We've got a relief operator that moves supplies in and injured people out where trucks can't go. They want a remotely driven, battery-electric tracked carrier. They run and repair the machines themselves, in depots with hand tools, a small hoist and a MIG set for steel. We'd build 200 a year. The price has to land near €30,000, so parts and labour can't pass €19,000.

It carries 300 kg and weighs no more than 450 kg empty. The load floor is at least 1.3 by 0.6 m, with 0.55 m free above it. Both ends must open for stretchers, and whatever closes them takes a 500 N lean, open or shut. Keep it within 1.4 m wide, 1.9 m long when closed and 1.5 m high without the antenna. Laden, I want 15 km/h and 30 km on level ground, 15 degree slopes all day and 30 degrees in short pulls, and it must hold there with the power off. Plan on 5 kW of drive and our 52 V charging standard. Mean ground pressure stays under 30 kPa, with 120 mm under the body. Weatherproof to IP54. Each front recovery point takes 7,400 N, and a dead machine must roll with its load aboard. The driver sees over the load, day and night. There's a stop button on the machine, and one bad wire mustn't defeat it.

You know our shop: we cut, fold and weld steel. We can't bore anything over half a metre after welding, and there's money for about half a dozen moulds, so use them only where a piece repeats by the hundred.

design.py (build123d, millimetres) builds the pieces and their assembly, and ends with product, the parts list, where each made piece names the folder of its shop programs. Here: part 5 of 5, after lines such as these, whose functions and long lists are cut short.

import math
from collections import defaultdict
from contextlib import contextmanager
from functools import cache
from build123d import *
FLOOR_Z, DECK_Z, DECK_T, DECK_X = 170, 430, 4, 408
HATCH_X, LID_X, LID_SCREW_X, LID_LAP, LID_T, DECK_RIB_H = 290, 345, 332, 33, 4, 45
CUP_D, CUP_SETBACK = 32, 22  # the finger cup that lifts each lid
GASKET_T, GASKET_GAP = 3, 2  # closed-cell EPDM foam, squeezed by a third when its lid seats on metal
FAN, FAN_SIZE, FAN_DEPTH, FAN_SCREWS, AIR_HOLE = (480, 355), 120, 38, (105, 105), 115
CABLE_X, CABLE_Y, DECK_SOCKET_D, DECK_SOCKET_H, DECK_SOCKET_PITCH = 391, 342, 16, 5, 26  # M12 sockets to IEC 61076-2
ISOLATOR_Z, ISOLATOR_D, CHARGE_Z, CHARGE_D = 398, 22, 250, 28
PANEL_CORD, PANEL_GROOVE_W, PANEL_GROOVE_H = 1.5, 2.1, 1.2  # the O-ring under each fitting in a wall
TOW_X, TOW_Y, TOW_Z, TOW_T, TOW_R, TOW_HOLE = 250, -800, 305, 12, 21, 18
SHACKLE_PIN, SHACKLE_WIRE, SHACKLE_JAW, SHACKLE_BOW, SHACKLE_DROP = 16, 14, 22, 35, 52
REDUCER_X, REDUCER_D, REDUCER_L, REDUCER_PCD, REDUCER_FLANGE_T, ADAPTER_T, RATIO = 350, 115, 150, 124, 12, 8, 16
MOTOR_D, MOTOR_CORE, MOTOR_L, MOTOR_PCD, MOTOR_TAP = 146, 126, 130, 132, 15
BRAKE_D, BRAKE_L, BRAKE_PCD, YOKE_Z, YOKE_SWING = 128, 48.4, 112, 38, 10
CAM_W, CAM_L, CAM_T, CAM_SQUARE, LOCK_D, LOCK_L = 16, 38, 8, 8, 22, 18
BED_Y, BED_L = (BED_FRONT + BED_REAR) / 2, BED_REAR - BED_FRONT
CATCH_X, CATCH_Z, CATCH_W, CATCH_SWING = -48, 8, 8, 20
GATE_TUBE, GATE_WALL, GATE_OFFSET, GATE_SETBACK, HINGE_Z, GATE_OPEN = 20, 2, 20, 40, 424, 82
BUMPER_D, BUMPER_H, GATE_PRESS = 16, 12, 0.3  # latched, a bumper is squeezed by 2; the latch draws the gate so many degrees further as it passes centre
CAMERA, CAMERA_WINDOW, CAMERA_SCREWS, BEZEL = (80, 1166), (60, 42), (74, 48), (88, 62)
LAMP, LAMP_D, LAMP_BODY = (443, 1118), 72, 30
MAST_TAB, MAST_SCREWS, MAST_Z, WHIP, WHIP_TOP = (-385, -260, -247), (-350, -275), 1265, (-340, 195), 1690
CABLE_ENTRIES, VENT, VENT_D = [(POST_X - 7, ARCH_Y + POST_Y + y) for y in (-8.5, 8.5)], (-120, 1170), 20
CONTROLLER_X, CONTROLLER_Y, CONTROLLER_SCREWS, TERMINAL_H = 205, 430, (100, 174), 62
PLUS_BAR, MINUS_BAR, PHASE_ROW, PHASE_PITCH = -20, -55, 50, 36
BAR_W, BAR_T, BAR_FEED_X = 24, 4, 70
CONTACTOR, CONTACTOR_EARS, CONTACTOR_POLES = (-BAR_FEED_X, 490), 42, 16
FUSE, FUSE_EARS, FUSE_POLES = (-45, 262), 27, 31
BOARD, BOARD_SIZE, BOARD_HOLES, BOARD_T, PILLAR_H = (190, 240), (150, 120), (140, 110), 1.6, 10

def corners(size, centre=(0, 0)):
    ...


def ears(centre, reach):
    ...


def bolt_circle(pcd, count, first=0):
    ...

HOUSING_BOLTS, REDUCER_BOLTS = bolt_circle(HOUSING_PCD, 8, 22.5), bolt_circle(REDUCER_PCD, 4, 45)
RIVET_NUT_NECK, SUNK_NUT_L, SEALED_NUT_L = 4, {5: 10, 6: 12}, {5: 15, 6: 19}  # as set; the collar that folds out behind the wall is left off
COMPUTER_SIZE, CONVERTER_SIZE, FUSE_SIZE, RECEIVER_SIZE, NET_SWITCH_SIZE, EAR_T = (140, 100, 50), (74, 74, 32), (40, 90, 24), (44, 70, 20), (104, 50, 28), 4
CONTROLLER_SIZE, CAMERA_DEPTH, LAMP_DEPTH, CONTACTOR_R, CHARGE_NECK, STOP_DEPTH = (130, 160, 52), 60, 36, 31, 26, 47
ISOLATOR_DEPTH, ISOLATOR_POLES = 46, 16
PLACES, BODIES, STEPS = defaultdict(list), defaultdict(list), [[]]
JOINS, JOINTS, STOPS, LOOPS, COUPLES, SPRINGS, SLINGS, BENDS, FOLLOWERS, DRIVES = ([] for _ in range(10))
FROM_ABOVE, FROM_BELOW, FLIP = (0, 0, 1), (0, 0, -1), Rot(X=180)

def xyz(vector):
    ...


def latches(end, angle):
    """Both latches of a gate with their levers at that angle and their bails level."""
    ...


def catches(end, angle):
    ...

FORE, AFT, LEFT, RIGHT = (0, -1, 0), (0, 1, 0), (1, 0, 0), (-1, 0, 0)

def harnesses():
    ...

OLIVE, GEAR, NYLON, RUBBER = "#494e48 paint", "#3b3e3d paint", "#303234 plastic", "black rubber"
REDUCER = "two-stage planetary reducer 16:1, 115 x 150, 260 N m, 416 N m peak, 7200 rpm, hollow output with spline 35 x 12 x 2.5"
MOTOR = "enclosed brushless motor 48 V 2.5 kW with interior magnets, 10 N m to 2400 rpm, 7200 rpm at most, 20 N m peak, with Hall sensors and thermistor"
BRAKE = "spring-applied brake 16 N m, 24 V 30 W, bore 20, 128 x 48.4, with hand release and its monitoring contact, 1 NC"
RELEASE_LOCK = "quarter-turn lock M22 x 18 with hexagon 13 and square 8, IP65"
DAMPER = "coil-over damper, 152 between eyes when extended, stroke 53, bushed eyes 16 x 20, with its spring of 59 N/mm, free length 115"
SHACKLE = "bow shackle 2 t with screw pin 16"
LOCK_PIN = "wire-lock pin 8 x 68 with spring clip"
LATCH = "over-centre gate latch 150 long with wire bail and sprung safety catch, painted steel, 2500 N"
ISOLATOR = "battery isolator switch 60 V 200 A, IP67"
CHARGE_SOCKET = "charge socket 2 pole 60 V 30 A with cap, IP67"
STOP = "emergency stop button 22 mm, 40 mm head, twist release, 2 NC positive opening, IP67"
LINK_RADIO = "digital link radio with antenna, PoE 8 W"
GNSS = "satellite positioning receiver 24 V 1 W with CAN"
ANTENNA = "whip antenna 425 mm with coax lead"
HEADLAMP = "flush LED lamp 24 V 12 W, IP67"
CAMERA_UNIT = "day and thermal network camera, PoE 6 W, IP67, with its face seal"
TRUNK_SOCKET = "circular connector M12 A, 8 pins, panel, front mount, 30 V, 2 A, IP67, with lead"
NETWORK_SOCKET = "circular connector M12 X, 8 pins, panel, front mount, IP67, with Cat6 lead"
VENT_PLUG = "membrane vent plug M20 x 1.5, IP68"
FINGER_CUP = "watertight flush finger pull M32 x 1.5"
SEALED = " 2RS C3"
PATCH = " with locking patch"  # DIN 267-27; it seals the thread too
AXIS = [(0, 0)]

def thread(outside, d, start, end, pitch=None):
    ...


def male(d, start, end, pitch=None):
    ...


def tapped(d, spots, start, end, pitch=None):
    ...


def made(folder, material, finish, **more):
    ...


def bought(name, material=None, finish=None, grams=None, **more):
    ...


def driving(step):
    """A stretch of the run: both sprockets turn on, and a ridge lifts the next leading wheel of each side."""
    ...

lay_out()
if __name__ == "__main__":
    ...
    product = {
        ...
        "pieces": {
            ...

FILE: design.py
            "Gate end bar": made("gate_end_bar", "mild steel S235", OLIVE),
            "Gate lug": made("gate_lug", "mild steel S235", OLIVE),
            "Catch peg": made("catch_peg", "mild steel S235", OLIVE),
            "Right rear strap": made("right_rear_strap", "fabric", "black fabric"),
            "Left rear strap": made("left_rear_strap", "fabric", "black fabric"),
            "Gate bumper": made("gate_bumper", "rubber EPDM", RUBBER),
            "Right front strap": made("right_front_strap", "fabric", "black fabric"),
            "Left front strap": made("left_front_strap", "fabric", "black fabric"),
            "Arch foot": made("arch_foot", "mild steel S235", OLIVE),
            "Arch post": made("arch_post", "mild steel S235", OLIVE),
            "Type plate": made("type_plate", "aluminium 5052-H32", "aluminium"),
            "Arch floor": made("arch_floor", "mild steel S235", OLIVE),
            "Arch shell": made("arch_shell", "mild steel S235", OLIVE),
            "Arch frame": made("arch_frame", "mild steel S235", OLIVE),
            "Arch back": made("arch_back", "mild steel S235", OLIVE),
            "Arch front": made("arch_front", "aluminium 5052-H32", OLIVE),
            "Front gasket": made("front_gasket", "foam", RUBBER),
            "Side cover": made("side_cover", "aluminium 5052-H32", OLIVE),
            "Shoulder cover": made("shoulder_cover", "aluminium 5052-H32", OLIVE),
            "Roof hatch": made("roof_hatch", "aluminium 5052-H32", OLIVE),
            "Roof gasket": made("roof_gasket", "foam", RUBBER),
            "Whip bracket": made("whip_bracket", "aluminium 5052-H32", OLIVE),
            "Camera bezel": made("camera_bezel", "aluminium 5052-H32", GEAR),
            "Track": bought("corded rubber track belt 190 wide, 53 lugs at 68.4 pitch", "rubber", RUBBER, 16400),
            "Reducer case": bought(REDUCER, "steel", "grey paint", 6000, threads=tapped(8, REDUCER_BOLTS, 0, -REDUCER_FLANGE_T)),
            "Reducer output": bought(REDUCER, "steel", "grey paint", 2000),
            "Reducer input": bought(REDUCER, "steel", "grey paint", 330),
            "Motor case": bought(MOTOR, "steel", "black paint", 7900, threads=tapped(8, bolt_circle(MOTOR_PCD, 4), 0, -MOTOR_TAP) + tapped(6, bolt_circle(BRAKE_PCD, 3), -MOTOR_L, 14 - MOTOR_L)),
            "Motor rotor": bought(MOTOR, "steel", "steel", 3100),
            "Brake body": bought(BRAKE, "steel", "zinc steel", 2300),
            "Brake disc": bought(BRAKE, "steel", "steel", 300),
            "Brake yoke": bought(BRAKE, "steel", "zinc steel", 90),
            "Release lock": bought(RELEASE_LOCK, "zinc", "black paint", 40, threads=[male(LOCK_D, 0, 0.1 - LOCK_L, 1.5)]),
            "Release spindle": bought(RELEASE_LOCK, "steel", "zinc steel", 40, threads=tapped(5, AXIS, 0.5 - LOCK_L - CAM_T, 13.5 - LOCK_L - CAM_T)),
            "Release lock nut": bought(RELEASE_LOCK, "steel", "zinc steel", 9, threads=tapped(LOCK_D, AXIS, 0, 5, 1.5)),
            "Fan": bought("axial fan 120 x 120 x 38, 24 V 20 W, 90 m3/h at 150 Pa, IP68", "pa6", "black plastic", 330),
            "Air filter": bought("louvred filter 130 x 130 for a 120 fan, with mat, gasket and M4 inserts, IP54", "ASA", "black plastic", 130, threads=tapped(4, corners(FAN_SCREWS), 0, 10)),
            "Wheel bearing outer": bought("BEARING 6204" + SEALED),
            "Wheel bearing inner": bought("BEARING 6204" + SEALED),
            "Idler bearing outer": bought("BEARING 6205" + SEALED),
            "Idler bearing inner": bought("BEARING 6205" + SEALED),
            "Output bearing outer": bought("ball bearing 6208-2RS, 40 x 80 x 18", "steel", "steel", 260),
            "Output bearing inner": bought("ball bearing 6208-2RS, 40 x 80 x 18", "steel", "steel", 110),
            "Circlip": bought("internal circlip 80 x 2.5, DIN 472", "spring steel", "blackened steel", 22, flexible=True),
            "Shaft seal": bought("rotary shaft seal 40 x 80 x 10, type AS, nbr", "rubber", RUBBER, 55),
            "Wheel seal": bought("rotary shaft seal 28 x 47 x 7, type AS, nbr", "rubber", RUBBER, 14),
            "Idler seal": bought("rotary shaft seal 32 x 52 x 7, type AS, nbr", "rubber", RUBBER, 17),
            "Flange seal": bought("O-ring 152 x 2.5, NBR 70", "rubber", RUBBER),
            "Pivot seal": bought("O-ring 35 x 2, NBR 70", "rubber", RUBBER),
            "Middle pivot seal": bought("O-ring 35 x 4, NBR 70", "rubber", RUBBER),
            "Thrust washer": bought("ISO7089 M24"),
            "Grease bolt": bought("greaseable hexagon bolt M10 x 16, class 8.8, with cone nipple" + PATCH, "steel", "zinc steel", 22, threads=[male(10, -1, -16)]),
            "Key": bought("parallel key 10 x 8 x 63, DIN 6885 A", "steel", "steel", 38),
            "Pivot bush": bought("flanged composite bush 25 x 28 x 11.5, flange 35", "bronze", "bronze", 15),
            "Damper body": bought(DAMPER, "aluminium", "black paint", 130),
            "Damper rod": bought(DAMPER, "steel", "blackened steel", 130),
            "Damper spring": bought(DAMPER, "spring steel", "black paint", 305),
            "Eye bolt": bought("hex flange bolt M10 x 45, class 8.8, zinc plated, DIN 6921", "steel", "zinc steel", 41, threads=[male(10, -3, -45)]),
            "Anchor bolt": bought("hex flange bolt M10 x 35, class 8.8, zinc plated, DIN 6921" + PATCH, "steel", "zinc steel", 35, threads=[male(10, -3, -35)]),
            "Hub plug": bought("tube end plug with barbs, for tube dia. 50 x 1-2.5", "HDPE", NYLON, 11),
            "Bonded seal": bought("bonded seal M8, 8.7 x 14 x 1, nitrile", "zinc steel", "zinc steel", 1),
            "Wheel nut": bought("all-metal flange lock nut M12, class 8, DIN 6927", "steel", "zinc steel", 20, threads=tapped(12, AXIS, 0, 12)),
            "Idler nut": bought("all-metal flange lock nut M16, class 8, DIN 6927", "steel", "zinc steel", 45, threads=tapped(16, AXIS, 0, 16)),
            "Shackle bow": bought(SHACKLE, "steel", "zinc steel", 480, threads=[thread(False, 16, (-SHACKLE_JAW / 2, 0, 0), (-SHACKLE_JAW / 2 - SHACKLE_WIRE - 2, 0, 0))]),
            "Shackle pin": bought(SHACKLE, "steel", "zinc steel", 120, threads=[male(16, -SHACKLE_JAW / 2, -SHACKLE_JAW / 2 - SHACKLE_WIRE - 4)]),
            "Hinge pin": bought(LOCK_PIN, "steel", "zinc steel", 34),
            "Pin retainer": bought(LOCK_PIN, "spring steel", "zinc steel", 9),
            "Latch base": bought(LATCH, "zinc steel", OLIVE, 66),
            "Latch lever": bought(LATCH, "zinc steel", OLIVE, 95),
            "Latch bail": bought(LATCH, "zinc steel", GEAR, 29),
            "Latch catch": bought(LATCH, "zinc steel", GEAR, 9),
            "Finger cup": bought(FINGER_CUP, "pa6", "black plastic", 10, threads=[male(CUP_D, 0, -22, 1.5)]),
            "Finger cup nut": bought(FINGER_CUP, "pa6", "black plastic", 2, threads=tapped(CUP_D, AXIS, 0, 5, 1.5)),
            "Battery": bought("lithium battery pack 52 V 210 Ah with BMS protection, 30 A fused charge port, thermistors and CAN", "aluminium", "blue paint", 72000),
            "Motor controller": bought("brushless motor controller 36 to 120 V, 80 A, 300 A peak, with field weakening and CAN", "aluminium", "aluminium", 2200, threads=tapped(6, [(0, PLUS_BAR), (0, MINUS_BAR), *((k * PHASE_PITCH, PHASE_ROW) for k in (-1, 0, 1))], TERMINAL_H, TERMINAL_H - 14)),
            "Contactor": bought("sealed DC contactor 250 A with precharge resistor, coil 24 V", "pa6", "black plastic", 450, threads=tapped(8, [(0, -CONTACTOR_POLES), (0, CONTACTOR_POLES)], TERMINAL_H + BAR_T, TERMINAL_H + BAR_T - 18)),
            "Main fuse": bought("ANL fuse 130 A 80 V in its holder", "pa6", "black plastic", 160, threads=tapped(8, [(0, -FUSE_POLES), (0, FUSE_POLES)], FUSE_SIZE[2], FUSE_SIZE[2] - 18)),
            "Converter": bought("DC-DC converter 24 V 200 W, input 36 to 120 V, with a 10 A fuse at the end of its input lead", "aluminium", "aluminium", 320),
            "Computer": bought("fanless onboard computer 24 V 20 W with CAN and tilt sensor", "aluminium", "dark grey paint", 950),
            "Isolator": bought(ISOLATOR, "pa6", "black plastic", 260, threads=[male(ISOLATOR_D, 0, 11, 1.5), *tapped(8, ears((0, 0), ISOLATOR_POLES), -ISOLATOR_DEPTH, 18 - ISOLATOR_DEPTH)]),
            "Isolator nut": bought(ISOLATOR, "pa6", "black plastic", 3, threads=tapped(ISOLATOR_D, AXIS, 0, 5, 1.5)),
            "Isolator key": bought(ISOLATOR, "pa6", "red plastic", 12),
            "Charge socket": bought(CHARGE_SOCKET, "pa6", "black plastic", 60, threads=[male(CHARGE_D, 0, -CHARGE_NECK, 1.5)]),
            "Charge socket nut": bought(CHARGE_SOCKET, "pa6", "black plastic", 4, threads=tapped(CHARGE_D, AXIS, 0, 5, 1.5)),
            "Trunk socket": bought(TRUNK_SOCKET, "brass", "nickel", 21, threads=[male(DECK_SOCKET_D, 0, -12, 1.5)]),
            "Trunk socket nut": bought(TRUNK_SOCKET, "brass", "nickel", 3, threads=tapped(DECK_SOCKET_D, AXIS, 0, 3, 1.5)),
            "Network socket": bought(NETWORK_SOCKET, "brass", "nickel", 21, threads=[male(DECK_SOCKET_D, 0, -12, 1.5)]),
            "Network socket nut": bought(NETWORK_SOCKET, "brass", "nickel", 3, threads=tapped(DECK_SOCKET_D, AXIS, 0, 3, 1.5)),
            "Vent": bought(VENT_PLUG, "pa6", "black plastic", 8, threads=[male(VENT_D, 0, -12, 1.5)]),
            "Vent nut": bought(VENT_PLUG, "pa6", "black plastic", 2, threads=tapped(VENT_D, AXIS, 0, 5, 1.5)),
            **{f"Panel seal M{d}": bought(f"O-ring {d + 1} x {PANEL_CORD}, NBR 70", "rubber", RUBBER) for d in (12, 16, 20, 22, 25, 28, 30, 32)},
            "Stop button": bought(STOP, "pa6", "yellow plastic", 42, threads=[male(22, 0, -14, 1.5)]),
            "Stop head": bought(STOP, "pa6", "red plastic", 14),
            "Stop button nut": bought(STOP, "pa6", "grey plastic", 4, threads=tapped(22, AXIS, 0, 5, 1.5)),
            "Receiver": bought("control radio receiver 24 V 2 W with CAN", "aluminium", "black paint", 90),
            "Network switch": bought("PoE network switch 24 V, 4 ports", "aluminium", "dark grey paint", 260),
            "Link radio": bought(LINK_RADIO, "ASA", "#e4e2de plastic", 240, threads=[male(25, 0, -12, 1.5)]),
            "Link radio nut": bought(LINK_RADIO, "pa6", "black plastic", 4, threads=tapped(25, AXIS, 0, 5, 1.5)),
            "Positioning receiver": bought(GNSS, "ASA", "black plastic", 70, threads=[male(12, 0, -12, 1.5)]),
            "Positioning receiver nut": bought(GNSS, "brass", "brass", 4, threads=tapped(12, AXIS, 0, 5, 1.5)),
            "Whip": bought(ANTENNA, "pa6", "#2b3038 plastic", 130, threads=[male(16, 0, -11, 1)]),
            "Whip nut": bought(ANTENNA, "brass", "blackened steel", 7, threads=tapped(16, AXIS, 0, 5, 1)),
            "Grommet": bought("rubber grommet, blind, for a 12 mm hole, 12 x 5, 3 mm panel, pierced for its cable", "rubber", RUBBER, 1),
            "Cable grommet": bought("rubber grommet, sealing, for a 12 mm hole, 12 x 7, 2 mm panel", "rubber", RUBBER, 1),
            "Camera": bought(CAMERA_UNIT, "aluminium", "black paint", 380, threads=tapped(4, corners(CAMERA_SCREWS), 0, -10)),
            "Camera seal": bought(CAMERA_UNIT, "rubber", RUBBER, 1),
            "Lamp": bought(HEADLAMP, "aluminium", "black paint", 150, threads=[male(LAMP_BODY, 0, -LAMP_DEPTH, 1.5)]),
            "Lamp lens": bought(HEADLAMP, "PC", "white plastic", 10),
            "Lamp nut": bought(HEADLAMP, "aluminium", "aluminium", 9, threads=tapped(LAMP_BODY, AXIS, 0, 5, 1.5)),
            "Tension screw": bought("ISO4017 M16x120"),
            "Bolt M10x16": bought("ISO4017 M10x16" + PATCH),
            "Bolt M10x20": bought("ISO4017 M10x20" + PATCH),
            "Bolt M10x25": bought("ISO4017 M10x25" + PATCH),
            "Bolt M10x60": bought("ISO4017 M10x60" + PATCH),
            "Bolt M8x16": bought("ISO4017 M8x16"),
            "Bolt M8x20": bought("ISO4017 M8x20" + PATCH),
            "Bolt M6x12": bought("ISO4017 M6x12"),
            "Cap screw M3x6": bought("ISO4762 M3x6" + PATCH),
            "Cap screw M4x50": bought("ISO4762 M4x50" + PATCH),
            "Cap screw M6x60": bought("ISO4762 M6x60" + PATCH),
            "Cap screw M8x20": bought("ISO4762 M8x20" + PATCH),
            "Button screw M4x10": bought("ISO7380 M4x10 black zinc" + PATCH, finish="blackened steel"),
            "Button screw M5x8": bought("ISO7380 M5x8 black zinc" + PATCH, finish="blackened steel"),
            "Button screw M5x10": bought("ISO7380 M5x10 black zinc" + PATCH, finish="blackened steel"),
            "Button screw M5x12": bought("ISO7380 M5x12 black zinc" + PATCH, finish="blackened steel"),
            "Button screw M5x16": bought("ISO7380 M5x16 black zinc" + PATCH, finish="blackened steel"),
            "Button screw M6x12": bought("ISO7380 M6x12 black zinc" + PATCH, finish="blackened steel"),
            "Button screw M6x16": bought("ISO7380 M6x16 black zinc", finish="blackened steel"),
            "Button screw M6x20": bought("ISO7380 M6x20 black zinc" + PATCH, finish="blackened steel"),
            "Lock nut M6": bought("ISO7040 M6"),
            "Lock nut M10": bought("ISO7040 M10"),
            "Lock nut M16": bought("ISO7040 M16"),
            "Weld nut": bought("hexagon weld nut M10, DIN 929, unplated", "mild steel S235", OLIVE, 10, threads=tapped(10, AXIS, 0, 8)),
            "Weld nut M8": bought("hexagon weld nut M8, DIN 929, unplated", "mild steel S235", OLIVE, 6, threads=tapped(8, AXIS, 0, 6.5)),
            "Flange nut M8": bought("serrated flange nut M8, class 8, zinc plated, DIN 6923", "steel", "zinc steel", 8, threads=tapped(8, AXIS, 0, 8)),
            "Clinch nut M5": bought("CLINCH M5"),
            "Clinch nut M6": bought("CLINCH M6"),
            "Rivet nut M5": bought("blind rivet nut M5, countersunk head, sheet 1.5-4, steel", "zinc steel", "zinc steel", 2, threads=tapped(5, AXIS, -RIVET_NUT_NECK, -SUNK_NUT_L[5])),
            "Rivet nut M6": bought("blind rivet nut M6, countersunk head, sheet 1.5-4, steel", "zinc steel", "zinc steel", 4, threads=tapped(6, AXIS, -RIVET_NUT_NECK, -SUNK_NUT_L[6])),
            "Lid nut": bought("blind rivet nut M6, closed end, sealed flat head, sheet 3-5.5, steel", "zinc steel", "zinc steel", 7, threads=tapped(6, AXIS, -RIVET_NUT_NECK, 2 - SEALED_NUT_L[6])),
            "Sealed nut M5": bought("blind rivet nut M5, closed end, sealed flat head, sheet 0.5-3, steel", "zinc steel", "zinc steel", 3, threads=tapped(5, AXIS, -RIVET_NUT_NECK, 2 - SEALED_NUT_L[5])),
            "Standoff M3": bought("STANDOFF M3x8"),
            "Standoff M4": bought("STANDOFF M4x8"),
            "Tie mount": bought("self-adhesive cable tie mount 19 x 19", "pa6", "black plastic", 1),
            "Post slot liner": bought("grommet edging strip, EPDM, 6 deep, cut to length", "rubber", RUBBER, 3),
            "Spacer bush": bought("spacer bush 5.3 x 8 x 2", "brass", "brass"),
            "Large washer": bought("large washer M5, 15 x 1, ISO 7093", "zinc steel", "zinc steel", 1),
            "Pillar": bought("hexagon standoff M3 x 10, male-female, brass", "brass", "brass", 2, threads=[male(3, 0, -6), *tapped(3, AXIS, PILLAR_H, PILLAR_H - 7)]),
        },
        "bodies": dict(BODIES),
        "joins": JOINS,
        "joints": JOINTS,
        "stops": STOPS,
        "loops": LOOPS,
        "couples": COUPLES,
        "followers": FOLLOWERS,
        "springs": SPRINGS,
        "slings": SLINGS,
        "bends": BENDS,
        "drives": DRIVES,
        "tools": [{"on": "Front lid-1", "at": [0, BED_Y, DECK_Z + GASKET_GAP + LID_T], "payload_kg": 300}],
        "carries": [{"on": ["Front lid-1", "Rear lid-1"], "newtons": 2940}],
        "harnesses": harnesses(),
        "order": STEPS[0],
        "rolls": {"along": xyz(FORE), "wheels": [["right wheel 4", "Tyre-7"]], "driven_by": "right wheel 4"},
        "show": [
            {"move": catches(-1, CATCH_SWING), "seconds": 0.1},
            {"move": latches(-1, 90), "seconds": 0.3},
            {"move": {"front gate": -GATE_OPEN - GATE_PRESS}, "seconds": 1},
            {"move": latches(-1, 0), "seconds": 0.3},
            {"move": catches(-1, 0), "seconds": 0.1},
            *(driving(step) for step in range(5)),
            {"move": catches(-1, CATCH_SWING), "seconds": 0.1},
            {"move": latches(-1, 90), "seconds": 0.3},
            {"move": {"front gate": 0}, "seconds": 1},
        ],
        "spec": {"grams": 450000, "size": [1270, None, WHIP_TOP], "volts": 52, "watts": 5000, "ip": 54,
                 "loads": [{"on": "Tow lug-1", "newtons": 7400, "way": xyz(FORE), "at": [-TOW_X, TOW_Y, TOW_Z]},
                           {"on": "Gate top rail-1", "newtons": 500, "way": xyz(FROM_BELOW)}, {"on": "Gate top rail-2", "newtons": 500, "way": xyz(AFT)}]},
    }
